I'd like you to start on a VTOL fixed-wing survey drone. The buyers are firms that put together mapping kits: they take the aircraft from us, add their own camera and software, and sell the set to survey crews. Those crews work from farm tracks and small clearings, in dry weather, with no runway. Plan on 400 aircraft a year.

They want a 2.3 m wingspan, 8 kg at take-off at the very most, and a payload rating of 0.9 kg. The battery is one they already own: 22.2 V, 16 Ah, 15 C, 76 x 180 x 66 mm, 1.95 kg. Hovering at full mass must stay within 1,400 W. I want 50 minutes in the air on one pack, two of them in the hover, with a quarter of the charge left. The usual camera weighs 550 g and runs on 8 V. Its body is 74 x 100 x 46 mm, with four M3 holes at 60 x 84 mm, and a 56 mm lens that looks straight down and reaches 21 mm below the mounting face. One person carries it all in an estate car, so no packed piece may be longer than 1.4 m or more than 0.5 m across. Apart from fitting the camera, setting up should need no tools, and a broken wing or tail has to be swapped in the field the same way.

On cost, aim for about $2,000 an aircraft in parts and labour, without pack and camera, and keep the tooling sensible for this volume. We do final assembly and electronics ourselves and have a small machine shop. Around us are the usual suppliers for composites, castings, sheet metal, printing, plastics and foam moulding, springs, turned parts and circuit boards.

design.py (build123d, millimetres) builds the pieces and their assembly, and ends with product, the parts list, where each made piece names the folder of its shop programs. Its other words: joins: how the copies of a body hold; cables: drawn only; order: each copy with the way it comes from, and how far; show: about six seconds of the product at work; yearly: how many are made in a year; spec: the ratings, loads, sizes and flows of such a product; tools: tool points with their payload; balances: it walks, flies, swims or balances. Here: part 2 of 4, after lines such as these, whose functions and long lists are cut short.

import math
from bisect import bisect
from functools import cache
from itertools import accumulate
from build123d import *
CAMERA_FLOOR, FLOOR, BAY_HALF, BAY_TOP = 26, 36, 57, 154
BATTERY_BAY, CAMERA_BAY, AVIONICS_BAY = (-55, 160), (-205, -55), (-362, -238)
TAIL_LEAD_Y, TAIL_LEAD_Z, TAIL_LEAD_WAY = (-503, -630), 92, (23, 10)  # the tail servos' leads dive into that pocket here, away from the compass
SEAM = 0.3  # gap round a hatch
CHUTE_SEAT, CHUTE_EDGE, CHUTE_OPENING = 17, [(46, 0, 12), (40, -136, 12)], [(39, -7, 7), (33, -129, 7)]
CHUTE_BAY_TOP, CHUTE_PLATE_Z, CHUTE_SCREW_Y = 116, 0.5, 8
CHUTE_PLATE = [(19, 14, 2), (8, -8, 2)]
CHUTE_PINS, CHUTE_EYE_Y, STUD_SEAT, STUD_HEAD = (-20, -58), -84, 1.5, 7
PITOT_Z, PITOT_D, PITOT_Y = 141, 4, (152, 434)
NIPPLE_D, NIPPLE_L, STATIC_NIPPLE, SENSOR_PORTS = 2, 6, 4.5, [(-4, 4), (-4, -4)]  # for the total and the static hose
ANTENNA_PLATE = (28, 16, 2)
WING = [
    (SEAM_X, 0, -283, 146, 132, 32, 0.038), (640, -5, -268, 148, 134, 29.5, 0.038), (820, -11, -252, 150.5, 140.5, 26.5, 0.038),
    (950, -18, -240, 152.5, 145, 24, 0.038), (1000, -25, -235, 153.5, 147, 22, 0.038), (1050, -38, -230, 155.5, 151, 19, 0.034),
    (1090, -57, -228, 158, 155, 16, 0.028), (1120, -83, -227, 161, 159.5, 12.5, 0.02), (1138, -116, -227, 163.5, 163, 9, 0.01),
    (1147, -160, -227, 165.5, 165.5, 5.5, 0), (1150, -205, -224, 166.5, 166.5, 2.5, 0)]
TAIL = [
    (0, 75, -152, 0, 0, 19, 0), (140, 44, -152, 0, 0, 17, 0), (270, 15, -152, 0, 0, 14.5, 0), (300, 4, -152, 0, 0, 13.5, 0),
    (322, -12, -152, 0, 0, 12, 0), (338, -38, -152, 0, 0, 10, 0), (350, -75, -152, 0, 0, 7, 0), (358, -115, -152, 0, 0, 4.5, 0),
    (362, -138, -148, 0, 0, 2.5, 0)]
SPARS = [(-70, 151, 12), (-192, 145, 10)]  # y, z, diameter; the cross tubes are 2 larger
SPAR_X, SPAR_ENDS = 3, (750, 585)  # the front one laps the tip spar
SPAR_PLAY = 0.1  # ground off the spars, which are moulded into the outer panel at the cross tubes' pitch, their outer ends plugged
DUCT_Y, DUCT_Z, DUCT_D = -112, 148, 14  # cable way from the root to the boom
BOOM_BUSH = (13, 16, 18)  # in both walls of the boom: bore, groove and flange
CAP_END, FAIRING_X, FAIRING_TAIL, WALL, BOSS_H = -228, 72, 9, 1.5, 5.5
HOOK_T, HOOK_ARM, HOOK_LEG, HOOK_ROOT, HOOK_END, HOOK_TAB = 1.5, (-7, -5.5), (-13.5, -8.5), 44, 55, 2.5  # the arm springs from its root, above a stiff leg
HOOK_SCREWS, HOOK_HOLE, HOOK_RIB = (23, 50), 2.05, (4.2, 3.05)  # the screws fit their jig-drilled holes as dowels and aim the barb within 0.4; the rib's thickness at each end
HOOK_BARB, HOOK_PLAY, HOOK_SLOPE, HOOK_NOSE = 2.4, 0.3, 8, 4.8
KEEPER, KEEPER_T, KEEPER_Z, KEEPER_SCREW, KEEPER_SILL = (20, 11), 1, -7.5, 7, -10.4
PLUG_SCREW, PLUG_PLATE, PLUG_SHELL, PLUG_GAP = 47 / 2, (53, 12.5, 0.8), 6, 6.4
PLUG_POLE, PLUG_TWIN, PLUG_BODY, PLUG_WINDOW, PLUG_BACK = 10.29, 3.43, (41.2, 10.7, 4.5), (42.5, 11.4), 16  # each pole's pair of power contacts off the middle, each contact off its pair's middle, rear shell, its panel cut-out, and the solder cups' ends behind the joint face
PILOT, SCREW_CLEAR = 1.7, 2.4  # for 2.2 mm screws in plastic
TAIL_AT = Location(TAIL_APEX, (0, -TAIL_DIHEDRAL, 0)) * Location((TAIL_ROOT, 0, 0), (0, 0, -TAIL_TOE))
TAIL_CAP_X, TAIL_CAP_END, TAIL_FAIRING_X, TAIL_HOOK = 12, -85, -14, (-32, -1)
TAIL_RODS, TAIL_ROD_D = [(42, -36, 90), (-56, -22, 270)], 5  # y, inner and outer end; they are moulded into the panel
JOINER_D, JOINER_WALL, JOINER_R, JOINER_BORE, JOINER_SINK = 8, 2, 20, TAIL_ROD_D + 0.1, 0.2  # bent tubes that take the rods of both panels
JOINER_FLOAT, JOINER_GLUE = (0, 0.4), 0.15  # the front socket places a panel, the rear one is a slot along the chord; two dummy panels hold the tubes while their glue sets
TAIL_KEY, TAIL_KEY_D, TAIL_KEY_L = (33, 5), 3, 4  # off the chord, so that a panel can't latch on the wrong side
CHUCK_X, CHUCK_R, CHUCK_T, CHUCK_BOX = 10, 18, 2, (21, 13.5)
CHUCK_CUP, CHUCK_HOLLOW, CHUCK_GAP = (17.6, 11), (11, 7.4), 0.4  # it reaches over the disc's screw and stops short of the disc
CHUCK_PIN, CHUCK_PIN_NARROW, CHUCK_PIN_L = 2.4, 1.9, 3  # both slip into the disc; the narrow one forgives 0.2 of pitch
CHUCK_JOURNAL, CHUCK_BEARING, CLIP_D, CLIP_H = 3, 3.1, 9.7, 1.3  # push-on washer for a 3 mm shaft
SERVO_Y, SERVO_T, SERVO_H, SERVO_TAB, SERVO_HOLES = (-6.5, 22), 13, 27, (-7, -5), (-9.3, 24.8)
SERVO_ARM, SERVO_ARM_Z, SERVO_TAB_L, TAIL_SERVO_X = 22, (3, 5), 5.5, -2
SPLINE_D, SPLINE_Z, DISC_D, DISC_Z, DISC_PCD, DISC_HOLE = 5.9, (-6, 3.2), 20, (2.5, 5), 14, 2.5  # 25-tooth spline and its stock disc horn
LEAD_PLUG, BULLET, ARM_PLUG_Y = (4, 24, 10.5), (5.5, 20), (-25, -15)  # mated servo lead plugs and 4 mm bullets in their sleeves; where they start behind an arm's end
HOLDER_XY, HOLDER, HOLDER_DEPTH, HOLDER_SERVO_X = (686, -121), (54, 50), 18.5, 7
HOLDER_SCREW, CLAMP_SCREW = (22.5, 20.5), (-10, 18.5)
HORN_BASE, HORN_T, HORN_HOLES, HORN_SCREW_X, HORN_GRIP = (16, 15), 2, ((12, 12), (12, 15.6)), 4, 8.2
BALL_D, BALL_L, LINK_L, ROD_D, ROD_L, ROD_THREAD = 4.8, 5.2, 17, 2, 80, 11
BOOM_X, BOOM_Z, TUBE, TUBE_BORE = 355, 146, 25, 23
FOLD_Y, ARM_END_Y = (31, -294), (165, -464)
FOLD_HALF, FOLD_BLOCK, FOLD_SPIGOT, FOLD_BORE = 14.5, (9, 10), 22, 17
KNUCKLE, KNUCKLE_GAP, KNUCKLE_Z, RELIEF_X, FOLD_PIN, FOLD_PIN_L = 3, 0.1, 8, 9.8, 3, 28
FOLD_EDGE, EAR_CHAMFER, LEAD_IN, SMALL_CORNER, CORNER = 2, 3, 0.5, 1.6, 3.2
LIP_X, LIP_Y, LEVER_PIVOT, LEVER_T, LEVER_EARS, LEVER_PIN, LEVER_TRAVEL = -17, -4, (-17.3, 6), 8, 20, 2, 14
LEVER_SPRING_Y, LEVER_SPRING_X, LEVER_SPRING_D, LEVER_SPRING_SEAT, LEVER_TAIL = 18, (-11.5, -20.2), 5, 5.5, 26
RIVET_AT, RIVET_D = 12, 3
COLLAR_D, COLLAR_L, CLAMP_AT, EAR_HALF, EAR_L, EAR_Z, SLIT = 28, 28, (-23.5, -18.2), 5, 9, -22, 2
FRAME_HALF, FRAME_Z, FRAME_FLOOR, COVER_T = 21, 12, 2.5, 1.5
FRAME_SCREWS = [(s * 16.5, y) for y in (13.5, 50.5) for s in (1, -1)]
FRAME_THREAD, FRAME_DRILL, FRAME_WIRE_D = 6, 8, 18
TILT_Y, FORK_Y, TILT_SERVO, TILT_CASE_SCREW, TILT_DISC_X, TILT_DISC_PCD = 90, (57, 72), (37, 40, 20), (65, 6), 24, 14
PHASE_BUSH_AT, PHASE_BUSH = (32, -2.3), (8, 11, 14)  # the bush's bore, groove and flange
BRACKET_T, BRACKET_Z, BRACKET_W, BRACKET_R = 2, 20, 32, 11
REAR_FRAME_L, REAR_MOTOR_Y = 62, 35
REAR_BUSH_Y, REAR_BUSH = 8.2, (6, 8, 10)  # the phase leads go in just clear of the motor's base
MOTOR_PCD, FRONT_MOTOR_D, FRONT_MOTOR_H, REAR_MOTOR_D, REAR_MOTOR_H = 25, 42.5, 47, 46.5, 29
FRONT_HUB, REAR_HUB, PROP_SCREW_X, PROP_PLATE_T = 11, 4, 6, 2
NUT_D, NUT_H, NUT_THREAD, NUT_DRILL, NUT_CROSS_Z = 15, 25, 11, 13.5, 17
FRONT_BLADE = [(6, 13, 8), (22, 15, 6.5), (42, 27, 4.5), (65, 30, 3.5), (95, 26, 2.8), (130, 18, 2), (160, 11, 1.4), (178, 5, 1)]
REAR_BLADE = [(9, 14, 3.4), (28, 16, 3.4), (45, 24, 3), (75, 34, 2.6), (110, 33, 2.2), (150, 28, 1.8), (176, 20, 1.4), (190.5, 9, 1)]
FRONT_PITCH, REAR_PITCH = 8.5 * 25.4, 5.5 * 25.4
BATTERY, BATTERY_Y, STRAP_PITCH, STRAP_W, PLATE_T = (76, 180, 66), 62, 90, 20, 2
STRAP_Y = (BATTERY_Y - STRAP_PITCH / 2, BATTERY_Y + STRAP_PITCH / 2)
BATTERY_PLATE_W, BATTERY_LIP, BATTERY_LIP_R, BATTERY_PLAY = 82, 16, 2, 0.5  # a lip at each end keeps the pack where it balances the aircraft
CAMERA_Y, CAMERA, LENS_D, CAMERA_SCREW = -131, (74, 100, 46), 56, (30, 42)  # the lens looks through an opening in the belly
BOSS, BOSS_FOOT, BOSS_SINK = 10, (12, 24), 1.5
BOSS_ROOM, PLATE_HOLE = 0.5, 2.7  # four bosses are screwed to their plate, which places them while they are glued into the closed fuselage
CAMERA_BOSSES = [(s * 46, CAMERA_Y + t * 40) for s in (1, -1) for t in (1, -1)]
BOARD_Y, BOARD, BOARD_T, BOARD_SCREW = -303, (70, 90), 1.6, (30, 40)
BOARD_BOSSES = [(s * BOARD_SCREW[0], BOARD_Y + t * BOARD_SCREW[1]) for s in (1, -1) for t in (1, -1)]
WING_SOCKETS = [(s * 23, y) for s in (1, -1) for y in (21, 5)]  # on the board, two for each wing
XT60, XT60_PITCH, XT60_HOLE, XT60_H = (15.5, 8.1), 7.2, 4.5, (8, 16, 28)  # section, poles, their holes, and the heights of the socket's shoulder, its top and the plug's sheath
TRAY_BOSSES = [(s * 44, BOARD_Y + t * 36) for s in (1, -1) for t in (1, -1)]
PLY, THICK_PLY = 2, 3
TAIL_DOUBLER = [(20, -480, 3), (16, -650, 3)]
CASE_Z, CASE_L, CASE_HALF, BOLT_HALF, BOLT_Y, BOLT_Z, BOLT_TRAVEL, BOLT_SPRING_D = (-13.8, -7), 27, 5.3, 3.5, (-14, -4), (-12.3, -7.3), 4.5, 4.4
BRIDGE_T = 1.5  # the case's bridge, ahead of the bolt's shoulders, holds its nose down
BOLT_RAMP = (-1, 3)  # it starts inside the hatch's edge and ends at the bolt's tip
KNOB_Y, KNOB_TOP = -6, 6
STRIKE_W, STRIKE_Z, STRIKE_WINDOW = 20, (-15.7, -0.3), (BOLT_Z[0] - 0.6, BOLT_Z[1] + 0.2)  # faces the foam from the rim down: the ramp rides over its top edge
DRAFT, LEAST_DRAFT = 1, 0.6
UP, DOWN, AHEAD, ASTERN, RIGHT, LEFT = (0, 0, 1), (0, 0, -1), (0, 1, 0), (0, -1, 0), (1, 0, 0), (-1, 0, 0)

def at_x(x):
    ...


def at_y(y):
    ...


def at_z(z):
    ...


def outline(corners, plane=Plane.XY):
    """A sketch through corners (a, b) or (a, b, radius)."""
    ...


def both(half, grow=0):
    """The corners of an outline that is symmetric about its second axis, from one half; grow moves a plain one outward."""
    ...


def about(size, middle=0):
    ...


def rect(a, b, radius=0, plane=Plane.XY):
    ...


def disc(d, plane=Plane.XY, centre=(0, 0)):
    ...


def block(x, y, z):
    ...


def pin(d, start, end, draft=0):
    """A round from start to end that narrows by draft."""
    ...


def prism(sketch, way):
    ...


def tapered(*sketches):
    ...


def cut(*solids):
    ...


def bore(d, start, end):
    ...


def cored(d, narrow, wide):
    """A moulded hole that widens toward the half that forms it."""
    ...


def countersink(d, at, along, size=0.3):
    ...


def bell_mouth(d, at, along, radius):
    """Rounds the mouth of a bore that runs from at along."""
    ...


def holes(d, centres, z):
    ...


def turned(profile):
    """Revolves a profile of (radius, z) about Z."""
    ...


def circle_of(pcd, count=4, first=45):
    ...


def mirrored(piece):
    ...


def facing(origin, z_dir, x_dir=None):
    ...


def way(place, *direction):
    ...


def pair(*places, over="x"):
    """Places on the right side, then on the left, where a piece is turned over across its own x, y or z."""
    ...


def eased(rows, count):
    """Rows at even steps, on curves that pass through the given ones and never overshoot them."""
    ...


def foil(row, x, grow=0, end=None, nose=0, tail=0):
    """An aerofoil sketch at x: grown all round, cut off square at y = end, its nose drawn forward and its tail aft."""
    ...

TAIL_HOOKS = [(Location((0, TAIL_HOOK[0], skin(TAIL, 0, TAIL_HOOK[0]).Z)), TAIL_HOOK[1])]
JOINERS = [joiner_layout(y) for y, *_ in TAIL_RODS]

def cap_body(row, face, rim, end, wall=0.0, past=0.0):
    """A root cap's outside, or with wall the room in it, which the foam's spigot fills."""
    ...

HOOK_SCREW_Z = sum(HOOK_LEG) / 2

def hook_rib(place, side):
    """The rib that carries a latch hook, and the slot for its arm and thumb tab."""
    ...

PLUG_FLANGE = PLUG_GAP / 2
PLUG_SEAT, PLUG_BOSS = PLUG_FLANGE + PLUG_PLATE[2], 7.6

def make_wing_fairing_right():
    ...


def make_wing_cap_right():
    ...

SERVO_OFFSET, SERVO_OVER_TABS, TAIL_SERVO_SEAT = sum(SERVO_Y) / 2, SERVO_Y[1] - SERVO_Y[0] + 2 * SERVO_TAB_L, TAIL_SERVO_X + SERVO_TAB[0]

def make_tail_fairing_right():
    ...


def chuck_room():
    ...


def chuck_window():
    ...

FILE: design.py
@cache
def make_tail_cap_right():
    reach, half = CHUCK_BOX
    with BuildPart() as cap:
        add(cap_body(TAIL[0], 0, TAIL_CAP_X, TAIL_CAP_END))
        cut(cap_body(TAIL[0], 0, TAIL_CAP_X, TAIL_CAP_END, WALL, 0.01))
        add(tapered(*(rect(about(2 * half + wide), about(high), 0, at_x(x)) for x, wide, high in ((0.5, 4.2, 19), (TAIL_CAP_X, 3.8, 19.4), (reach + WALL, 3.4, 19)))))
        cut(chuck_room(), chuck_window())
        bore(CHUCK_BEARING, (reach - 1, 0, 0), (reach + 3, 0, 0))
        add(pin(TAIL_KEY_D, (0, *TAIL_KEY), (-TAIL_KEY_L, *TAIL_KEY), 5))
        for y, *_ in TAIL_RODS:
            add(pin(TAIL_ROD_D + 3.4, (1, y, 0), (8, y, 0), DRAFT))
            cored(TAIL_ROD_D + 0.05, (-1, y, 0), (9, y, 0))
        hook_rib(*TAIL_HOOKS[0])
    return cap.part


def make_wing_fairing_left():
    return mirrored(make_wing_fairing_right())


def make_wing_cap_left():
    return mirrored(make_wing_cap_right())


def make_tail_fairing_left():
    return mirrored(make_tail_fairing_right())


def make_tail_cap_left():
    return mirrored(make_tail_cap_right())


SADDLE_Y = (-174, -22)


def make_boom_saddle():
    """Carries the wing's upper skin across the boom."""
    top = BOOM_Z + TUBE / 2
    with BuildPart() as saddle:
        add(prism(foil(WING[0], -TUBE, 0.5), (2 * TUBE, 0, 0)))
        extrude(rect(about(TUBE - 0.1), SADDLE_Y, 0, at_z(top)), 14, taper=LEAST_DRAFT, mode=Mode.INTERSECT)
        cut(prism(foil(WING[0], -TUBE, 0.5 - WALL, CAP_END), (2 * TUBE, 0, 0)) & tapered(*(rect(about(TUBE - 2 * WALL - less), (SADDLE_Y[0] + 8, SADDLE_Y[1] - 5), 0, at_z(z)) for z, less in ((top - 1, 0), (top + 14, 0.5)))))
    return saddle.part


def holder_body(grow=0.0):
    return tapered(*(rect(about(HOLDER[0] + 2 * g), about(HOLDER[1] + 2 * g), 3 + g, at_z(z)) for z, g in ((-0.01 * bool(grow), grow), (HOLDER_DEPTH + min(grow, 0), grow - 0.33))))


HOLDER_SCREWS = [(s * HOLDER_SCREW[0], t * HOLDER_SCREW[1]) for s in (1, -1) for t in (1, -1)]
CLAMP_SCREWS = [(CLAMP_SCREW[0], t * CLAMP_SCREW[1]) for t in (1, -1)]
HOLDER_FLOOR = HOLDER_DEPTH - WALL
CLAMP_Z = HOLDER_FLOOR - SERVO_T


def holder_notch():
    return tapered(*(rect((-HOLDER[0] / 2 - 3, -HOLDER[0] / 2 + 3), about(w), 0, at_z(z)) for z, w in ((-1, 24.5), (13, 24))))


def holder_corings():
    """The screw posts are cored out from behind."""
    return [pin(d, (x, y, HOLDER_DEPTH + 0.1), (x, y, z), DRAFT) for d, z, posts in ((3.8, 7.5, HOLDER_SCREWS), (2.8, CLAMP_Z + 7.5, CLAMP_SCREWS)) for x, y in posts]


def make_servo_holder():
    with BuildPart() as holder:
        add(holder_body())
        cut(holder_body(-WALL), holder_notch())
        for x, y in HOLDER_SCREWS:
            add(pin(6.8, (x, y, HOLDER_FLOOR + 0.1), (x, y, 0), DRAFT))
            cored(PILOT - 0.05, (x, y, 6), (x, y, -1))
        for x, y in CLAMP_SCREWS:
            add(pin(5.4, (x, y, HOLDER_FLOOR + 0.1), (x, y, CLAMP_Z), DRAFT))
            cored(PILOT - 0.05, (x, y, CLAMP_Z + 6), (x, y, CLAMP_Z - 1))
        cut(*holder_corings())
        for x in (SERVO_TAB[0] - 0.85, SERVO_TAB[1] + 0.85):  # ribs that take the servo's tabs
            for y in (17.4, -17.4):
                extrude(rect(about(WALL, HOLDER_SERVO_X + x), about(6, y), 0, at_z(HOLDER_FLOOR - 6)), 6.1, taper=-LEAST_DRAFT)
    return holder.part


def horn_blank():
    with BuildPart() as horn:
        extrude(outline([(-HORN_BASE[0] / 2, 0.08), (0, 0), (HORN_BASE[0] / 2, 0.08), (HORN_BASE[0] / 2, WALL - 0.04), (0, WALL + 0.04), (-HORN_BASE[0] / 2, WALL - 0.04)],
                        at_y(HORN_BASE[1] / 2)), HORN_BASE[1])
        extrude(outline([(-6, 1), (HORN_BASE[1] / 2, 1), (15, 9, 3), (15, 18.6, 2.9), (9.5, 18.6, 2.9)], at_x(0)), HORN_T / 2, both=True)
        for y, z in HORN_HOLES:
            bore(2.05, (-HORN_T, y, z), (HORN_T, y, z))
    return horn.part


def make_horn():
    with BuildPart() as horn:
        add(horn_blank())
        holes(SCREW_CLEAR, [(HORN_SCREW_X, 0), (-HORN_SCREW_X, 0)], (-1, 3))
    return horn.part


def make_horn_plate():
    with BuildPart() as plate:
        extrude(rect(about(13), about(HORN_BASE[1]), 1, at_z(-HORN_GRIP - WALL)), WALL)
        for x in (HORN_SCREW_X, -HORN_SCREW_X):
            add(pin(4.7, (x, 0, -HORN_GRIP), (x, 0, 0), DRAFT))
            holes(PILOT, [(x, 0)], (-HORN_GRIP + 1, 1))
    return plate.part


CHUCK_REACH = CHUCK_X - TAIL_SERVO_X - DISC_Z[1] - CHUCK_GAP


def make_chuck():
    """The crank in a tail panel's root: its cup reaches to the servo's disc, and two pins slip into the disc's holes."""
    reach, tip = CHUCK_BOX[0] - CHUCK_X, -CHUCK_REACH - CHUCK_PIN_L
    with BuildPart() as chuck:
        with BuildSketch():
            SlotOverall(*CHUCK_CUP)
            add(outline([(4, 0), (3, CHUCK_R + 3, 2.8), (-3, CHUCK_R + 3, 2.8), (-4, 0)]))
        extrude(amount=CHUCK_T)
        for size, taper, mode in ((CHUCK_CUP, LEAST_DRAFT, Mode.ADD), (CHUCK_HOLLOW, -LEAST_DRAFT, Mode.SUBTRACT)):
            with BuildSketch():
                SlotOverall(*size)
            extrude(amount=-CHUCK_REACH, taper=taper, mode=mode)
        add(pin(7, (0, 0, CHUCK_T), (0, 0, reach - 0.2), DRAFT))
        add(pin(CHUCK_JOURNAL, (0, 0, reach - 0.2), (0, 0, reach + WALL + CLIP_H + 1.7)))
        cut(pin(3.4, (0, 0, 0), (0, 0, reach - 2), DRAFT))
        for x, wide in ((DISC_PCD / 2, CHUCK_PIN), (-DISC_PCD / 2, CHUCK_PIN_NARROW)):
            for z, size in ((-CHUCK_REACH, 1), (tip, 1), (tip - 0.8, 0.4)):  # the last is the lead-in
                with BuildSketch(Plane((x, 0, z))):
                    Ellipse(size * wide / 2, size * CHUCK_PIN / 2)
            loft(ruled=True)
        holes(2.05, [(0, CHUCK_R)], (-1, CHUCK_T + 1))
    return chuck.part


def make_screw_boss():
    with BuildPart() as boss:
        extrude(rect(about(BOSS_FOOT[0] - 0.2), about(BOSS_FOOT[1] - 0.2), 1), WALL)
        add(pin(5.4, (0, 0, WALL), (0, 0, BOSS), DRAFT))
        for turn, foot in zip((0, 90), BOSS_FOOT):
            add(tapered(rect(about(foot - 1), about(1.2), 0, at_z(WALL)), rect(about(4.4), about(0.95), 0, at_z(BOSS - 2))), rotation=(0, 0, turn))
        holes(PILOT, [(0, 0)], (WALL, BOSS))
    return boss.part


def make_lock_pin():
    with BuildPart() as stud:
        turned([(0, -WALL), (STUD_HEAD / 2, -WALL, 1), (STUD_HEAD / 2, 0), (1.6, 0), (1.45, CHUTE_SEAT + PLY - STUD_SEAT), (0, CHUTE_SEAT + PLY - STUD_SEAT)])
    return stud.part


CASE_REAR = WALL - CASE_L


def latch_channel():
    stop = BOLT_Y[0] - BOLT_TRAVEL
    with BuildPart() as channel:
        edge = [(BOLT_HALF + 0.3, BOLT_Y[1]), (BOLT_HALF + 0.3, stop), (BOLT_SPRING_D / 2 + 0.25, stop), (BOLT_SPRING_D / 2 + 0.25, CASE_REAR)]
        extrude(outline(both(edge), at_z(CASE_Z[1])), BOLT_Z[0] - 0.1 - CASE_Z[1], taper=LEAST_DRAFT)
    return channel.part


def latch_tunnel():
    """The nose's way under the bridge; it widens toward the front."""
    with BuildPart() as tunnel:
        extrude(rect(about(4.5), (BOLT_Z[0] - 0.1, CASE_Z[1]), 0, at_y(BOLT_Y[1] - 0.5)), -CASE_L, taper=-LEAST_DRAFT)
    return tunnel.part


def make_latch_case():
    rooms = latch_channel(), latch_tunnel()
    with BuildPart() as case:
        extrude(rect(about(2 * CASE_HALF), (-CASE_L, -SEAM), 0, at_z(CASE_Z[1])), CASE_Z[0] - CASE_Z[1], taper=DRAFT)
        extrude(rect(about(2 * CASE_HALF), (BOLT_Y[1], -SEAM), 0, at_z(CASE_Z[1])), BRIDGE_T, taper=DRAFT)
        cut(*rooms)
    return case.part


def make_latch_bolt():
    with BuildPart() as bolt:
        extrude(outline(both([(2, BOLT_RAMP[1]), (2, BOLT_Y[1]), (BOLT_HALF, BOLT_Y[1]), (BOLT_HALF, BOLT_Y[0])]), at_z(BOLT_Z[1])), BOLT_Z[0] - BOLT_Z[1], taper=LEAST_DRAFT)
        extrude(outline([(BOLT_RAMP[0] - 0.1, BOLT_Z[0] - 0.1), (BOLT_RAMP[1] + 0.1, BOLT_Z[0] - 0.1), (BOLT_RAMP[1] + 0.1, BOLT_Z[1] - 0.5)], at_x(0)), 3, both=True, mode=Mode.SUBTRACT)
        extrude(rect(about(BOLT_HALF), (BOLT_Y[0] + 2, BOLT_Y[1] - 1.5), 0.5, at_z(BOLT_Z[0])), BOLT_Z[1] - BOLT_Z[0] - 2, taper=DRAFT, mode=Mode.SUBTRACT)
        extrude(rect(about(2 * BOLT_HALF - 0.2), about(3.6, KNOB_Y), 1.5, at_z(BOLT_Z[1])), KNOB_TOP - BOLT_Z[1], taper=LEAST_DRAFT)
        fillet(bolt.edges().group_by(Axis.Z)[-1], 1)
    return bolt.part


# ---------------------------------------------------------------- cut from sheet

def plate(corners, thickness, drilled=(), windows=()):
    """A flat piece on z = 0; drilled: (diameter, centres)."""
    with BuildPart() as flat:
        with BuildSketch():
            add(outline(corners))
            for window in windows:
                add(window, mode=Mode.SUBTRACT)
            for d, centres in drilled:
                with Locations(*centres):
                    Circle(d / 2, mode=Mode.SUBTRACT)
        extrude(amount=thickness)
    return flat.part


def rounded(width, length, radius):
    return both([(width / 2, length / 2, radius), (width / 2, -length / 2, radius)])


def make_doubler():
    """Drawn as seen from the right: y and z of the aircraft."""
    edge = [(-36, 130, 3), (-36, 161.5, 2), (-176, 161.5, 2), (-182, BAY_TOP - 0.3, 2), (CAMERA_BAY[0] + 0.3, BAY_TOP - 0.3, 2), (CAMERA_BAY[0] + 0.3, 130, 3)]
    return plate(edge, PLY, [(d + 2.1, [(y, z)]) for y, z, d in SPARS], [rect(about(34, DUCT_Y), about(16, DUCT_Z), 4), rect((-170, -140), (137, 154), 5)])


def make_tail_doubler():
    return plate(both(TAIL_DOUBLER, -0.2), PLY, windows=[rect(about(TAIL_LEAD_WAY[0]), about(TAIL_LEAD_WAY[1], y), 3) for y in TAIL_LEAD_Y])


BATTERY_SEAT = BATTERY[1] / 2 + BATTERY_PLAY


def battery_plate_windows():
    """The straps' notches and the lightening windows, about the pack's middle."""
    notches = [rect(about(20, s * (BATTERY[0] / 2 + 10)), about(STRAP_W + 1, y - BATTERY_Y), 0.4) for s in (1, -1) for y in STRAP_Y]
    return [*notches, *(rect(about(44), about(size, y), 6) for size, y in ((20, 70), (54, 0), (20, -70)))]


def make_battery_plate():
    inner, outer = BATTERY_SEAT + BATTERY_LIP_R, BATTERY_SEAT + BATTERY_LIP_R + PLATE_T
    with BuildPart() as tray:
        extrude(outline(both([(outer, 0, BATTERY_LIP_R + PLATE_T), (outer, BATTERY_LIP), (inner, BATTERY_LIP), (inner, PLATE_T, BATTERY_LIP_R)]), at_x(0)), BATTERY_PLATE_W / 2, both=True)
        for window in battery_plate_windows():
            extrude(window, PLATE_T, mode=Mode.SUBTRACT)
    return tray.part


CAMERA_SCREWS = [(s * CAMERA_SCREW[0], t * CAMERA_SCREW[1]) for s in (1, -1) for t in (1, -1)]


def make_camera_plate():
    return plate(rounded(104, 102, 5), THICK_PLY, [(LENS_D + 4, [(0, 0)]), (3.4, CAMERA_SCREWS), (PLATE_HOLE, [(x, y - CAMERA_Y) for x, y in CAMERA_BOSSES])])

def make_autopilot_tray():
    return plate(rounded(98, 98, 8), THICK_PLY, [(PLATE_HOLE, [(x, y - BOARD_Y) for x, y in TRAY_BOSSES])], [rect(about(10, s * 33), about(56), 4) for s in (1, -1)])


def make_hatch_stiffener():
    return plate(both([(30, -12, 5), (26, -110, 5)]), PLY, [(3.1, [(0, y) for y in CHUTE_PINS]), (10, [(0, CHUTE_EYE_Y)])])


def make_hatch_seat():
    return plate(both([(21.8, 14.8, 1), (21.8, 0.5, 1)]), 6, [(PILOT, [(0, CHUTE_SCREW_Y)])])


def make_hatch_plate():
    return plate(both(CHUTE_PLATE), PLATE_T, [(SCREW_CLEAR, [(0, CHUTE_SCREW_Y)])])


def make_antenna_plate():
    return plate(rounded(ANTENNA_PLATE[0] - 0.2, ANTENNA_PLATE[1] - 0.2, 1), ANTENNA_PLATE[2], [(6.5, [(0, 0)])])  # SMA bulkhead


def make_latch_strike():
    """y is the height over the crown."""
    return plate(both([(STRIKE_W / 2, z, 1) for z in STRIKE_Z]), PLATE_T, windows=[rect(about(5), STRIKE_WINDOW, 0.3)])


def make_servo_cover():
    arm = HOLDER_SERVO_X + sum(SERVO_ARM_Z) / 2
    return plate(rounded(*HOLDER, 3), WALL, [(SCREW_CLEAR, HOLDER_SCREWS)], [rect(about(4.5, arm), about(26, SERVO_OFFSET), 2)])


def make_servo_clamp():
    return plate(rounded(9, 2 * CLAMP_SCREW[1] + 8, 2), WALL, [(SCREW_CLEAR, [(0, y) for _, y in CLAMP_SCREWS])])


def make_latch_hook():
    """x outboard from the wing's joint face, y up from its skin."""
    (low, high), (sole, leg_top), toe = HOOK_ARM, HOOK_LEG, HOOK_SCREWS[0] - 3.5
    foot, top = -WALL - BOSS_H - KEEPER_T - HOOK_PLAY, high + HOOK_BARB + 0.1
    crest = foot - (top - high) * math.tan(math.radians(HOOK_SLOPE))
    with BuildPart() as hook:
        with BuildSketch():
            add(outline([(crest - HOOK_NOSE, low, 0.3), (HOOK_ROOT, low, 0.7), (HOOK_ROOT, leg_top, 0.7), (toe, leg_top, 1), (toe, sole, 1), (HOOK_END - 0.5, sole, 1), (HOOK_END - 0.5, high, 1),
                         (9, high, 0.5), (9, HOOK_TAB, 1), (4, HOOK_TAB, 1), (4, high, 0.5),
                         (foot, high), (crest, top), (crest - 0.6, top), (crest - HOOK_NOSE, low + 0.6, 0.3)]))
            with Locations(*((x, HOOK_SCREW_Z) for x in HOOK_SCREWS)):
                Circle(HOOK_HOLE / 2, mode=Mode.SUBTRACT)
        extrude(amount=HOOK_T / 2, both=True)
    return hook.part


def make_latch_keeper():
    return plate(rounded(*KEEPER, 2), KEEPER_T, [(SCREW_CLEAR, [(KEEPER_SCREW, 0), (-KEEPER_SCREW, 0)])], [rect(about(2.4), (KEEPER_SILL - KEEPER_Z, HOOK_ARM[1] + 0.1 - KEEPER_Z))])


def make_propeller_plate():
    with BuildPart() as washer:
        extrude(disc(20), PROP_PLATE_T)
        holes(3.2, [(PROP_SCREW_X, 0), (-PROP_SCREW_X, 0)], (0, PROP_PLATE_T))
    return washer.part


# ---------------------------------------------------------------- folds and motor frames
# A fold has its joint face at y = 0, the arm toward +y and its pin on the outboard side, +x.

KNUCKLE_IN, KNUCKLE_OUT, RELIEF = FOLD_HALF - KNUCKLE, FOLD_HALF + KNUCKLE + KNUCKLE_GAP, KNUCKLE + KNUCKLE_GAP
RIVET_Y = (-FOLD_BLOCK[0] - RIVET_AT, FOLD_BLOCK[1] + RIVET_AT)
EAR_X, LEVER_SLOT_X, HEAD_KNUCKLE_Z = LEVER_PIVOT[0] - 3, 1.3 - FOLD_HALF, KNUCKLE_Z - KNUCKLE_GAP
SPIGOT, RIVET_HOLE, PRESS_FIT, RUNNING_FIT = TUBE_BORE - 0.1, RIVET_D + 0.1, -0.02, 0.03


def knuckle(way):
    return outline([(KNUCKLE_IN, 0), (KNUCKLE_IN, way * KNUCKLE, KNUCKLE), (KNUCKLE_OUT, way * KNUCKLE, KNUCKLE), (KNUCKLE_OUT, 0)])


def wire_way(end):
    """From the joint face to the spigot's end; the leads slide over its rounded mouths when the arm folds."""
    bore(FOLD_BORE, (0, 0, 0), (0, end, 0))
    bell_mouth(FOLD_BORE, (0, 0, 0), (0, end, 0), FOLD_EDGE)
    bell_mouth(FOLD_BORE, (0, end, 0), (0, -end, 0), FOLD_EDGE)


def make_fold_base():
    back = -FOLD_BLOCK[0]
    with BuildPart() as base:
        extrude(outline([(LIP_X, 0), (LIP_X, LIP_Y), (-FOLD_HALF, LIP_Y), (-FOLD_HALF, back), (KNUCKLE_OUT, back, FOLD_EDGE), (KNUCKLE_OUT, 0)]), FOLD_HALF, both=True)
        extrude(knuckle(1), FOLD_HALF, both=True)
        extrude(rect(about(SPIGOT), about(SPIGOT), FOLD_EDGE, at_y(back)), FOLD_SPIGOT)
        chamfer(base.edges().group_by(Axis.Y)[0], LEAD_IN)
        extrude(rect((RELIEF_X, 30), about(2 * KNUCKLE_Z), SMALL_CORNER, at_y(9)), 9 + RELIEF, mode=Mode.SUBTRACT)
        wire_way(back - FOLD_SPIGOT)
        holes(FOLD_PIN + PRESS_FIT, [(FOLD_HALF, 0)], about(2 * FOLD_HALF))
        countersink(FOLD_PIN, (FOLD_HALF, 0, FOLD_HALF), DOWN)
        holes(RIVET_HOLE, [(0, RIVET_Y[0])], about(2 * FOLD_HALF))
        bore(RIVET_HOLE, (-FOLD_HALF, RIVET_Y[0], 0), (FOLD_HALF, RIVET_Y[0], 0))
    return base.part


def make_fold_head():
    front = FOLD_BLOCK[1]
    with BuildPart() as head:
        extrude(outline([(EAR_X + EAR_CHAMFER, 0), (EAR_X, EAR_CHAMFER), (EAR_X, front, FOLD_EDGE), (KNUCKLE_OUT, front, FOLD_EDGE), (KNUCKLE_OUT, 0)]), FOLD_HALF, both=True)
        extrude(knuckle(-1), HEAD_KNUCKLE_Z, both=True)
        add(pin(SPIGOT, (0, front, 0), (0, front + FOLD_SPIGOT, 0)))
        chamfer(head.edges().group_by(Axis.Y)[-1], LEAD_IN)
        for side in (1, -1):
            extrude(rect((RELIEF_X, 30), (side * HEAD_KNUCKLE_Z, side * 30), SMALL_CORNER, at_y(RELIEF)), 9, mode=Mode.SUBTRACT)
            extrude(rect((-30, -FOLD_HALF), (side * LEVER_EARS / 2, side * 30), SMALL_CORNER, at_y(front)), front, mode=Mode.SUBTRACT)
        extrude(rect((-30, LEVER_SLOT_X), about(LEVER_T + 2 * KNUCKLE_GAP), SMALL_CORNER, at_y(front)), front, mode=Mode.SUBTRACT)
        wire_way(front + FOLD_SPIGOT)
        holes(FOLD_PIN + RUNNING_FIT, [(FOLD_HALF, 0)], about(2 * FOLD_HALF))
        holes(LEVER_PIN + PRESS_FIT, [LEVER_PIVOT], about(LEVER_EARS))
        countersink(FOLD_PIN, (FOLD_HALF, 0, HEAD_KNUCKLE_Z), DOWN)
        countersink(LEVER_PIN, (*LEVER_PIVOT, LEVER_EARS / 2), DOWN)
        holes(RIVET_HOLE, [(0, RIVET_Y[1])], about(2 * FOLD_HALF))
    return head.part


LEVER_BACK, LEVER_TIP, LEVER_NOSE, HOOK_Y, HOOK_RELIEF = LEVER_PIVOT[0] - 5.3, -FOLD_HALF - 0.3, LIP_Y - 5, LIP_Y - KNUCKLE_GAP, 1.1
HEEL_X, HEEL_Y, HEEL_CHAMFER = LEVER_SLOT_X - 0.25, (1.2, 3), 1.3  # while the arm is folded, the heel rests on the floor of the head's slot, between its round corners
# The lip's corner lies almost in line with the pivot, so that friction keeps the hook shut under any pull; its throat is relieved for that corner.
LEVER_PROFILE = [(LEVER_TIP, HOOK_Y), (LIP_X - HOOK_RELIEF, HOOK_Y, HOOK_RELIEF), (LIP_X - HOOK_RELIEF, HEEL_Y[0], SMALL_CORNER), (HEEL_X, HEEL_Y[0], 0.5), (HEEL_X, HEEL_Y[1]), (LEVER_TIP, 8, 1.5),
                 (LEVER_PIVOT[0], 11, SMALL_CORNER), (LEVER_PIVOT[0], LEVER_TAIL), (LEVER_BACK, LEVER_TAIL, 1.5), (LEVER_BACK, LEVER_NOSE, 1), (LIP_X - 0.8, LEVER_NOSE), (LEVER_TIP, LIP_Y - 1)]


def make_fold_lever():
    with BuildPart() as lever:
        extrude(outline(LEVER_PROFILE), LEVER_T / 2, both=True)
        for side in (1, -1):
            edge = side * LEVER_T / 2
            extrude(outline([(HEEL_X - HEEL_CHAMFER, edge), (HEEL_X, edge), (HEEL_X, edge - side * HEEL_CHAMFER)], at_y(0)), LEVER_TAIL, both=True, mode=Mode.SUBTRACT)
        holes(LEVER_PIN + RUNNING_FIT, [LEVER_PIVOT], about(LEVER_T))
        bore(LEVER_SPRING_SEAT, (LEVER_PIVOT[0] + 1, LEVER_SPRING_Y, 0), (LEVER_SPRING_X[1], LEVER_SPRING_Y, 0))
    return lever.part


# A motor frame has the end of its arm at y = 0 and the motor toward +y.
TILT_PLAN = [(COLLAR_D / 2 + 0.5, 0), (FRAME_HALF, 11, 4), (FRAME_HALF, FORK_Y[0])]
REAR_PLAN = [(COLLAR_D / 2 + 0.5, 0), (FRAME_HALF + 0.5, 10, 4), (FRAME_HALF + 0.5, REAR_FRAME_L - 9, 5), (FRAME_HALF - 8.5, REAR_FRAME_L, 5)]
RIB_Z = -COLLAR_D / 2 - 0.2


ESC_HALF, POCKET_HALF, POCKET_WIDE_Y, FRAME_WALL = 12.5, 19, (17, 47), 3
TILT_POCKET_END, REAR_POCKET_END, COLLAR_BORE, CHEEK = FORK_Y[0] - 2.5, REAR_FRAME_L - 3.5, TUBE + 0.05, TILT_SERVO[0] / 2 + 0.05
MOTOR_SCREW_CLEAR, MOTOR_CLIP_CLEAR, CASE_SCREW_CLEAR = 3.4, 10, 2.2


def esc_pocket(end):
    near, far = POCKET_WIDE_Y
    return both([(ESC_HALF, FRAME_WALL, CORNER), (ESC_HALF, near, 2.5), (POCKET_HALF, near, CORNER), (POCKET_HALF, far, CORNER), (ESC_HALF, far, 2.5), (ESC_HALF, end, CORNER)])


@cache
def collar_section(blend=CORNER):
    with BuildSketch() as section:
        Circle(COLLAR_D / 2)
        add(rect(about(2 * EAR_HALF), (EAR_Z, -COLLAR_D / 4), 1))
        fillet(section.vertices().filter_by(lambda v: abs(abs(v.X) - EAR_HALF) < 1e-3 and EAR_Z + 2 < v.Y), blend)
    return section.sketch.face()


def collar():
    """The slit collar that clamps a frame on its arm."""
    extrude(at_y(0) * collar_section(), COLLAR_L)
    cut(block(about(COLLAR_D), (EAR_L - COLLAR_L, 0), (EAR_Z, RIB_Z)), block(about(SLIT), (-COLLAR_L, -FRAME_WALL), (EAR_Z, 0)))
    bore(COLLAR_BORE, (0, 0, 0), (0, -COLLAR_L, 0))
    countersink(COLLAR_BORE, (0, -COLLAR_L, 0), AHEAD, LEAD_IN)
    bore(FRAME_WIRE_D, (0, 0, 0), (0, FRAME_WALL + 1, 0))
    bore(MOTOR_SCREW_CLEAR, (0, *CLAMP_AT), (EAR_HALF, *CLAMP_AT))
    bore(3, (0, *CLAMP_AT), (-EAR_HALF, *CLAMP_AT))


def cover_threads(side):
    holes(2.5, FRAME_SCREWS, (side * FRAME_Z, side * (FRAME_Z - FRAME_THREAD)))
    holes(2.05, FRAME_SCREWS, (side * FRAME_Z, side * (FRAME_Z - FRAME_DRILL)))


CASE_SCREWS = [(s, TILT_CASE_SCREW[0], t * TILT_CASE_SCREW[1]) for s in (1, -1) for t in (1, -1)]
SERVO_NOTCH = (5, 4)  # width, and the height of its floor


def make_tilt_frame():
    with BuildPart() as frame:
        extrude(outline(both([*TILT_PLAN[:2], (FRAME_HALF, FORK_Y[1]), (CHEEK, FORK_Y[1]), (CHEEK, FORK_Y[0], CORNER)])), FRAME_Z, both=True)
        extrude(outline(esc_pocket(TILT_POCKET_END), at_z(FRAME_FLOOR - FRAME_Z)), 2 * FRAME_Z, mode=Mode.SUBTRACT)
        cut(block(about(SERVO_NOTCH[0]), (FORK_Y[0] - 4, FORK_Y[0] + 1), (SERVO_NOTCH[1], FRAME_Z)))
        collar()
        cover_threads(1)
        for side, y, z in CASE_SCREWS:
            bore(CASE_SCREW_CLEAR, (side * (CHEEK - 1), y, z), (side * FRAME_HALF, y, z))
        bore(PHASE_BUSH[1], (-FRAME_HALF, *PHASE_BUSH_AT), (1 - POCKET_HALF, *PHASE_BUSH_AT))
    return frame.part


REAR_MOTOR_SCREWS = [(x, REAR_MOTOR_Y + y) for x, y in circle_of(MOTOR_PCD)]


def make_rear_frame():
    with BuildPart() as frame:
        extrude(outline(both(REAR_PLAN)), FRAME_Z, both=True)
        extrude(outline(esc_pocket(REAR_POCKET_END), at_z(-FRAME_Z)), 2 * FRAME_Z - FRAME_FLOOR, mode=Mode.SUBTRACT)
        collar()
        cover_threads(-1)
        holes(MOTOR_SCREW_CLEAR, REAR_MOTOR_SCREWS, (0, FRAME_Z))
        holes(REAR_BUSH[1], [(0, REAR_BUSH_Y)], (0, FRAME_Z))
        holes(MOTOR_CLIP_CLEAR, [(0, REAR_MOTOR_Y)], (0, FRAME_Z))
    return frame.part


def make_tilt_cover():
    return plate(both([(TILT_PLAN[0][0], 0.3, 1), TILT_PLAN[1], (*TILT_PLAN[2], 2)]), COVER_T, [(2.9, FRAME_SCREWS)])


def make_rear_cover():
    return plate(both([(REAR_PLAN[0][0], 0.3, 1), *REAR_PLAN[1:]]), COVER_T, [(2.9, FRAME_SCREWS)])


BRACKET_LEG = BRACKET_Z - BRACKET_T - 4  # height above the axis at which a leg reaches its full width
WEB_HOLES, LEG_HOLES = [(MOTOR_SCREW_CLEAR, circle_of(MOTOR_PCD)), (MOTOR_CLIP_CLEAR, [(0, 0)])], [(2.7, circle_of(TILT_DISC_PCD)), (6, [(0, 0)])]


def bracket_leg():
    return [(BRACKET_W / 2, BRACKET_LEG), (BRACKET_R, -BRACKET_R, BRACKET_R - 2), (-BRACKET_R, -BRACKET_R, BRACKET_R - 2), (-BRACKET_W / 2, BRACKET_LEG)]


def make_tilt_bracket():
    """About the tilt axis, X."""
    inner, outer, top = TILT_DISC_X, TILT_DISC_X + BRACKET_T, BRACKET_Z + BRACKET_T
    with BuildPart() as bracket:
        extrude(outline(both([(outer, top, 2 * BRACKET_T), (outer, -BRACKET_R), (inner, -BRACKET_R), (inner, BRACKET_Z, BRACKET_T)]), at_y(0)), BRACKET_W / 2, both=True)
        extrude(outline([(BRACKET_W / 2, top), *bracket_leg(), (-BRACKET_W / 2, top)], at_x(0)), outer, both=True, mode=Mode.INTERSECT)
        for d, centres in WEB_HOLES:
            holes(d, centres, (BRACKET_Z, top))
        for d, centres in LEG_HOLES:
            for y, z in centres:
                bore(d, (-outer, y, z), (outer, y, z))
    return bracket.part


NUT_PROFILE, NUT_CROSS_D = [(NUT_D / 2, 0), (NUT_D / 2, 4), (5.5, 12), (1.5, NUT_H)], 3


def make_propeller_nut():
    with BuildPart() as nut:
        turned([(0, 0), *NUT_PROFILE, (0, NUT_H)])
        holes(6, [(0, 0)], (0, NUT_THREAD))
        holes(5, [(0, 0)], (0, NUT_DRILL))
        bore(NUT_CROSS_D, (-NUT_D, 0, NUT_CROSS_Z), (NUT_D, 0, NUT_CROSS_Z))  # for a tommy bar
    return nut.part


def tube(outer, inner, length):
    with BuildPart() as piece:
        with BuildSketch():
            Circle(outer / 2)
            Circle(inner / 2, mode=Mode.SUBTRACT)
        extrude(amount=length)
    return piece.part


def round_bar(d, length):
    with BuildPart() as piece:
        extrude(disc(d), length)
    return piece.part


def make_push_rod():
    return round_bar(ROD_D, ROD_L)


def joiner_mouths(k):
    """The ends of a tail joiner, with z into the tube and x along the panel's chord."""
    place, rise, length = JOINERS[k]
    leg = way(Rot(0, 0, rise), *RIGHT)
    return pair(facing(leg * length, -leg, way(place.inverse() * TAIL_AT, *AHEAD)))


def socket_depth(k):
    return 1 - TAIL_RODS[k][1]


def socket_section(k, grow=0):
    d = JOINER_BORE + 2 * grow
    return rect(about(d + 2 * JOINER_FLOAT[k]), about(d), d / 2) if JOINER_FLOAT[k] else disc(d)


def tail_joiner(k):
    """Carries the bending of one tail panel across to the other; each end is a socket for a rod."""
    right, left = joiner_mouths(k)
    with BuildPart() as joiner:
        with BuildLine() as centre:
            FilletPolyline(right.position, (0, 0, 0), left.position, radius=JOINER_R)
        with BuildSketch(Plane(right)):
            Circle(JOINER_D / 2)
            Circle(JOINER_D / 2 - JOINER_WALL, mode=Mode.SUBTRACT)
        sweep(path=centre.line)
        for mouth in (right, left):
            cut(mouth * prism(socket_section(k), (0, 0, socket_depth(k))), mouth * tapered(socket_section(k, LEAD_IN), at_z(LEAD_IN) * socket_section(k)))
            if not JOINER_FLOAT[k]:
                cut(mouth * pin(JOINER_BORE, (0, 0, socket_depth(k)), (0, 0, socket_depth(k) + 1.4), 59))  # the drill's point
    return joiner.part


def make_front_tail_joiner():
    return tail_joiner(0)


def make_rear_tail_joiner():
    return tail_joiner(1)


LEVER_SPRING_L, BOLT_SPRING_L = LEVER_SPRING_X[0] - LEVER_SPRING_X[1], BOLT_Y[0] - CASE_REAR - 0.06
LEVER_WIRE, LEVER_SPRING_FREE, BOLT_WIRE, BOLT_SPRING_FREE = 0.6, 11.2, 0.5, 14.5  # 6 N and 3 N as fitted


def make_lever_spring():
    return tube(LEVER_SPRING_D, LEVER_SPRING_D - 2 * LEVER_WIRE, LEVER_SPRING_L)


def make_bolt_spring():
    return tube(BOLT_SPRING_D, BOLT_SPRING_D - 2 * BOLT_WIRE, BOLT_SPRING_L)


BOARD_SCREWS = [(x, y - BOARD_Y) for x, y in BOARD_BOSSES]


def make_power_board():  # the battery's pigtail is soldered in on the bench, and the wings' leads plug in
    return plate(rounded(*BOARD, 3), BOARD_T, [(PLATE_HOLE, BOARD_SCREWS), (XT60_HOLE, [(pole, y) for x, y in WING_SOCKETS for pole in about(XT60_PITCH, x)])])


# ---------------------------------------------------------------- bought: carbon tubes

BOOM_Y = (FOLD_Y[1] + FOLD_BLOCK[0], FOLD_Y[0] - FOLD_BLOCK[0])
ARM_L = [abs(end - fold) for end, fold in zip(ARM_END_Y, FOLD_Y)]


def make_boom():
    with BuildPart() as boom:
        extrude(rect(about(TUBE), about(TUBE), 1.5, at_y(BOOM_Y[1])), BOOM_Y[1] - BOOM_Y[0])
        extrude(rect(about(TUBE_BORE), about(TUBE_BORE), 0.5, at_y(BOOM_Y[1])), BOOM_Y[1] - BOOM_Y[0], mode=Mode.SUBTRACT)
        for y, z, d in (*SPARS, (DUCT_Y, DUCT_Z, BOOM_BUSH[1])):
            bore(d, (-TUBE, y, z - BOOM_Z), (TUBE, y, z - BOOM_Z))
        for y in (BOOM_Y[0] + RIVET_AT, BOOM_Y[1] - RIVET_AT):
            holes(RIVET_HOLE, [(0, y)], about(TUBE))
            bore(RIVET_HOLE, (-TUBE, y, 0), (TUBE, y, 0))
    return boom.part


def make_spar(d, end):
    with BuildPart() as spar:
        add(tube(d - SPAR_PLAY, d - 2, end - SPAR_X))
        chamfer(spar.edges().filter_by(GeomType.CIRCLE).group_by(SortBy.RADIUS)[-1].sort_by(Axis.Z)[0], LEAD_IN)
    return spar.part


def make_tail_rod(k):
    _, start, end = TAIL_RODS[k]
    with BuildPart() as rod:
        extrude(disc(TAIL_ROD_D), end - start)
        chamfer(rod.edges().sort_by(Axis.Z)[0], LEAD_IN)
    return rod.part


def make_arm(length):
    with BuildPart() as arm:
        add(pin(TUBE, (0, FOLD_BLOCK[1], 0), (0, length, 0)))
        bore(TUBE_BORE, (0, 0, 0), (0, length, 0))
        holes(RIVET_HOLE, [(0, RIVET_Y[1])], about(TUBE + 1))
        bore(LEVER_SPRING_D + 0.2, (0, LEVER_SPRING_Y, 0), (-TUBE, LEVER_SPRING_Y, 0))
    return arm.part


# ---------------------------------------------------------------- bought: motors, propellers and servos

def stator(base_d, base_h, core_d, core_z, shaft):
    with BuildPart() as part:
        turned([(4.5, 0), (base_d / 2 - 2, 0), (base_d / 2, 2), (base_d / 2, base_h), (7, base_h), (7, core_z[1]), (shaft / 2 + 0.02, core_z[1]), (shaft / 2 + 0.02, 2.05), (4.5, 2.05)])
        with BuildSketch(at_z(core_z[0])):
            Circle(core_d / 2)
            with PolarLocations(core_d / 2, 12):
                Rectangle(core_d / 2.2, 1.6, mode=Mode.SUBTRACT)
        extrude(amount=core_z[1] - core_z[0])
        holes(shaft + 0.04, [(0, 0)], (0, core_z[1]))
        holes(3, circle_of(MOTOR_PCD), (0, base_h))
    return part.part


def bell(d, core_d, z, cap, shaft):
    """Magnet bell with cooling windows, on its shaft with the retaining clip."""
    turned([(0, 1), (4, 1), (4, 2), (shaft / 2, 2), (shaft / 2, z[1] - cap), (core_d / 2 + 0.4, z[1] - cap), (core_d / 2 + 0.4, z[0]), (d / 2, z[0]),
            (d / 2, z[1] - cap - 1), (d / 2 - 0.4, z[1] - cap - 0.6), (d / 2, z[1] - cap - 0.2), (d / 2, z[1] - 2), (d / 2 - 3, z[1]), (0, z[1])])
    holes(d / 6, circle_of(d * 0.65, 6, 30), (z[1] - cap, z[1]))


MOTOR_BASE_H, SHAFT_THREAD = 6, FRONT_HUB + 9


def make_front_stator():
    return stator(FRONT_MOTOR_D - 0.5, MOTOR_BASE_H, 35, (12, 32), 6)


def make_front_rotor():
    with BuildPart() as rotor:
        bell(FRONT_MOTOR_D, 35, (MOTOR_BASE_H + 1, FRONT_MOTOR_H - 3), 6, 6)
        add(pin(17, (0, 0, FRONT_MOTOR_H - 3), (0, 0, FRONT_MOTOR_H)))
        add(pin(6, (0, 0, FRONT_MOTOR_H), (0, 0, FRONT_MOTOR_H + SHAFT_THREAD)))
    return rotor.part


def make_rear_stator():
    return stator(REAR_MOTOR_D - 2.5, MOTOR_BASE_H - 1, 41, (8, 20), 4)


def make_rear_rotor():
    with BuildPart() as rotor:
        bell(REAR_MOTOR_D, 41, (MOTOR_BASE_H, REAR_MOTOR_H), 6, 4)
        add(pin(4, (0, 0, REAR_MOTOR_H), (0, 0, REAR_MOTOR_H + REAR_HUB - 1)))
        holes(3, [(PROP_SCREW_X, 0), (-PROP_SCREW_X, 0)], (REAR_MOTOR_H - 6, REAR_MOTOR_H))
    return rotor.part


def propeller(rows, pitch, hub_d, hub_h, drilled, hand):
    """Two blades along X; hand 1 turns anticlockwise seen from above."""
    sections = []
    for radius, chord, thick in eased(rows, 14):
        twist = math.atan(pitch / (2 * math.pi * radius)) * min(max((radius - hub_d / 2 - 4) / 26, 0), 1)
        plane = Plane((radius, 0, hub_h / 2), x_dir=(0, math.cos(twist), math.sin(twist)), z_dir=(1, 0, 0))
        points = [plane.from_local_coords((x * chord, y * thick * (1 + 0.5 * x))) for x, y in circle_of(1, 16, 180)][1:]
        sections.append(Wire([Edge.make_spline(points, parameters=list(range(15))), Edge.make_line(points[-1], points[0])]))
    blade = Solid.make_loft(sections)
    with BuildPart() as prop:
        extrude(disc(hub_d), hub_h)
        add(blade)
        add(Rot(0, 0, 180) * blade)
        for d, centres in drilled:
            holes(d, centres, (0, hub_h))
        if hand < 0:
            mirror(about=Plane.XZ, mode=Mode.REPLACE)
    return prop.part


def make_front_propeller(hand):
    return propeller(FRONT_BLADE, FRONT_PITCH, 20, FRONT_HUB, [(6.05, [(0, 0)])], hand)


def make_rear_propeller(hand):
    return propeller(REAR_BLADE, REAR_PITCH, 24, REAR_HUB, [(4.05, [(0, 0)]), (3.1, [(PROP_SCREW_X, 0), (-PROP_SCREW_X, 0)])], hand)


TILT_CASE_Y = (TILT_SERVO[2] / 2 - TILT_SERVO[1], TILT_SERVO[2] / 2)


def make_tilt_servo():
    half = TILT_SERVO[0] / 2
    with BuildPart() as case:
        extrude(rect(TILT_CASE_Y, about(TILT_SERVO[2]), 1.5, at_x(0)), half, both=True)
        bore(6.05, (-half, 0, 0), (half, 0, 0))
        for side, y, z in CASE_SCREWS:
            bore(2, (side * half, y - TILT_Y, z), (side * (half - 8), y - TILT_Y, z))
    return case.part


def make_tilt_output():
    """Spline and idler with their two discs."""
    with BuildPart() as output:
        add(pin(6, (-TILT_DISC_X, 0, 0), (TILT_DISC_X, 0, 0)))
        for side in (1, -1):
            add(pin(9, (side * (TILT_SERVO[0] / 2 + 0.1), 0, 0), (side * TILT_DISC_X, 0, 0)))
            add(pin(20, (side * (TILT_DISC_X - 3.5), 0, 0), (side * TILT_DISC_X, 0, 0)))
            for y, z in circle_of(TILT_DISC_PCD):
                bore(2.5, (side * (TILT_DISC_X - 3.5), y, z), (side * TILT_DISC_X, y, z))
    return output.part


def make_servo():
    """Its shaft is Z."""
    with BuildPart() as case:
        extrude(rect(about(SERVO_T), SERVO_Y, 1), -SERVO_H)
        extrude(rect(about(SERVO_T - 1), (SERVO_Y[0] - SERVO_TAB_L, SERVO_Y[1] + SERVO_TAB_L), 1, at_z(SERVO_TAB[0])), SERVO_TAB[1] - SERVO_TAB[0])
        holes(SCREW_CLEAR, [(0, y) for y in SERVO_HOLES], SERVO_TAB)
        holes(SPLINE_D + 0.05, [(0, 0)], (SPLINE_Z[0], 0))
    return case.part


def make_servo_arm():
    with BuildPart() as arm:
        add(pin(SPLINE_D, (0, 0, SPLINE_Z[0]), (0, 0, 1)))
        add(pin(8.5, (0, 0, 0.5), (0, 0, SERVO_ARM_Z[1])))
        extrude(outline([(3.5, 0), (2.5, SERVO_ARM + 2.6, 2.3), (-2.5, SERVO_ARM + 2.6, 2.3), (-3.5, 0)], at_z(SERVO_ARM_Z[0])), SERVO_ARM_Z[1] - SERVO_ARM_Z[0])
        holes(2.05, [(0, SERVO_ARM)], SERVO_ARM_Z)
    return arm.part


SPLINE_THREAD = (SPLINE_Z[1], SPLINE_Z[1] - 6)


def make_servo_spline():  # its teeth are left off
    with BuildPart() as spline:
        extrude(disc(SPLINE_D, at_z(SPLINE_Z[0])), SPLINE_Z[1] - SPLINE_Z[0])
        holes(3, [(0, 0)], SPLINE_THREAD)
    return spline.part


def make_servo_disc():
    with BuildPart() as horn:
        turned([(SPLINE_D / 2, 0.5), (4.25, 0.5), (4.25, DISC_Z[0]), (DISC_D / 2, DISC_Z[0]), (DISC_D / 2, DISC_Z[1]), (1.6, DISC_Z[1]), (1.6, SPLINE_Z[1]), (SPLINE_D / 2, SPLINE_Z[1])])
        holes(DISC_HOLE, circle_of(DISC_PCD, 4, 0), DISC_Z)
    return horn.part


def make_chuck_clip():
    """Its teeth are drawn as one cone"""
    inner = CHUCK_JOURNAL / 2 - 0.03
    with BuildPart() as clip:
        turned([(CLIP_D / 2, 0), (CLIP_D / 2, 0.2), (3.5, 0.2), (inner, CLIP_H), (inner, CLIP_H - 0.3), (3.4, 0)])
    return clip.part


def make_link_ball():
    with BuildPart() as ball:
        Sphere(BALL_D / 2)
        Cylinder(1.55, BALL_L)
        Hole(1.02)
    return ball.part


def make_link_socket():
    with BuildPart() as socket:
        Cylinder(3.6, 2.6)
        add(pin(4.2, (4.5, 0, 0), (LINK_L, 0, 0)))
        add(block((2.8, 4.6), about(3.4), about(2.6)))
        Sphere(BALL_D / 2 + 0.03, mode=Mode.SUBTRACT)
        bore(2, (6, 0, 0), (LINK_L, 0, 0))
    return socket.part


# ---------------------------------------------------------------- bought: electrics

def case(size, radius=1.5):
    """A boxed unit that stands on z = 0."""
    with BuildPart() as unit:
        extrude(rect(about(size[0]), about(size[1]), radius), size[2])
    return unit.part


def make_camera():
    with BuildPart() as camera:
        extrude(rect(about(CAMERA[0]), about(CAMERA[1]), 4), CAMERA[2])
        turned([(0, 0), (LENS_D / 2, 0), (LENS_D / 2, -19), (LENS_D / 2 - 2, -21), (18, -21), (16, -18), (0, -18)])
        holes(3, CAMERA_SCREWS, (0, 6))
    return camera.part


def make_strap():
    with BuildPart() as strap:
        extrude(rect(about(BATTERY[0] + 2), (-PLATE_T - 1, BATTERY[2] + 1), 1.2, at_y(0)), STRAP_W / 2, both=True)
        extrude(rect(about(BATTERY[0]), (-PLATE_T, BATTERY[2]), 0, at_y(0)), STRAP_W / 2, both=True, mode=Mode.SUBTRACT)
    return strap.part

def wing_connector(shell):
    """D-sub 9W4, from the joint face: shell, flange, rear shell and solder cups along +z."""
    extrude(rect(about(shell[0]), about(shell[1]), 2, at_z(PLUG_FLANGE)), -PLUG_SHELL)
    extrude(rect(about(PLUG_PLATE[0]), about(PLUG_PLATE[1]), 1.5, at_z(PLUG_FLANGE)), PLUG_PLATE[2])
    extrude(rect(about(PLUG_BODY[0]), about(PLUG_BODY[1]), 2, at_z(PLUG_SEAT)), PLUG_BODY[2])
    add([block(about(6.5), about(4), (PLUG_SEAT, PLUG_BACK)), *(pin(5.8, (x, 0, PLUG_SEAT), (x, 0, PLUG_BACK)) for pole in (PLUG_POLE, -PLUG_POLE) for x in about(2 * PLUG_TWIN, pole))])
    holes(3.05, [(PLUG_SCREW, 0), (-PLUG_SCREW, 0)], (PLUG_FLANGE, PLUG_SEAT))


def make_wing_socket():
    with BuildPart() as socket:
        wing_connector((38.4, 7.9))
    return socket.part


def make_wing_plug():
    with BuildPart() as plug:
        wing_connector((39.9, 9.3))
        extrude(rect(about(38.9), about(8.3), 2, at_z(PLUG_FLANGE)), -PLUG_SHELL, mode=Mode.SUBTRACT)
    return plug.part


PACK_PLUG, PACK_POLE, PACK_PLUG_Y = (36, 16), 9, (-14, 14, 34)  # QS8: section, poles off the middle, and the ends of its halves


def make_battery_socket():
    with BuildPart() as socket:
        extrude(rect(about(PACK_PLUG[0]), PACK_PLUG_Y[:2], 1), PACK_PLUG[1])
        cut(block(about(PACK_PLUG[0] - 3), (PACK_PLUG_Y[1] - 11, PACK_PLUG_Y[1]), (1.5, PACK_PLUG[1] - 1.5)))
    return socket.part


def make_battery_plug():
    with BuildPart() as plug:
        extrude(rect(about(PACK_PLUG[0]), PACK_PLUG_Y[1:], 1, at_z(0.5)), PACK_PLUG[1] - 1)
        add(block(about(PACK_PLUG[0] - 2.94), (PACK_PLUG_Y[1] - 11, PACK_PLUG_Y[1]), (1.5, PACK_PLUG[1] - 1.5)))  # a push fit
    return plug.part


def xt60_section(grow=0):
    """Two cut corners key it."""
    x, y, key = XT60[0] / 2 + grow, XT60[1] / 2 + grow, 2.6 + 0.6 * grow
    return outline([(x, y), (x, -y), (key - x, -y), (-x, key - y), (-x, y - key), (key - x, y)])


def make_board_socket():
    with BuildPart() as socket:
        extrude(xt60_section(), XT60_H[0])
        extrude(xt60_section(-1), XT60_H[1])
        add([pin(XT60_HOLE - 0.2, (x, 0, 0), (x, 0, -4)) for x in about(XT60_PITCH)])
    return socket.part


def make_board_plug():
    with BuildPart() as plug:
        extrude(at_z(XT60_H[0]) * xt60_section(), XT60_H[2] - XT60_H[0])
        extrude(xt60_section(-1.015), XT60_H[1], mode=Mode.SUBTRACT)  # a push fit
    return plug.part


def make_bullet_connector():  # both halves as one
    with BuildPart() as bullet:
        extrude(disc(BULLET[0], at_y(BULLET[1])), BULLET[1])
        chamfer(bullet.edges().filter_by(GeomType.CIRCLE), 0.8)
    return bullet.part


def make_lead_connector():  # both halves as one
    with BuildPart() as connector:
        extrude(rect(about(LEAD_PLUG[0]), about(LEAD_PLUG[2]), 0.5, at_y(0)), -0.75 * LEAD_PLUG[1])
        extrude(rect(about(LEAD_PLUG[0] - 1.3), about(LEAD_PLUG[2] - 2.5), 0.3, at_y(0)), -LEAD_PLUG[1])
    return connector.part


def make_pitot_tube():
    """Total pressure enters at the tip and runs down the inner tube; static pressure enters by the side holes and runs round it."""
    length, root = PITOT_Y[1] - PITOT_Y[0], BATTERY_BAY[1] - PITOT_Y[0]
    with BuildPart() as probe:
        turned([(0, 0), (PITOT_D / 2, 0), (PITOT_D / 2, length, 1), (0, length)])
        add(block(about(6), (-3, STATIC_NIPPLE + 2), (0, root)))
        add([pin(NIPPLE_D, (0, y, 0), (0, y, -NIPPLE_L)) for y in (0, STATIC_NIPPLE)])
        cut(tube(PITOT_D - 1, 2, length - 2 * root).moved(Pos(0, 0, root / 2)))
        bore(1.2, (0, 0, -NIPPLE_L), (0, 0, length))
        bore(1.2, (0, STATIC_NIPPLE, -NIPPLE_L), (0, STATIC_NIPPLE, root - 1))
        bore(1, (0, STATIC_NIPPLE, root - 2), (0, 1.2, root - 2))
        for x, y in circle_of(PITOT_D + 1):
            bore(0.6, (x, y, length - 8 * PITOT_D), (x / 2, y / 2, length - 8 * PITOT_D))
    return probe.part


def make_airspeed_sensor():
    size = UNITS["Airspeed sensor"][0]
    with BuildPart() as sensor:
        add(case(size))
        add([pin(NIPPLE_D, (x, y, size[2]), (x, y, size[2] + NIPPLE_L)) for x, y in SENSOR_PORTS])
    return sensor.part


SMA, SMA_NUT = 6.35, 2
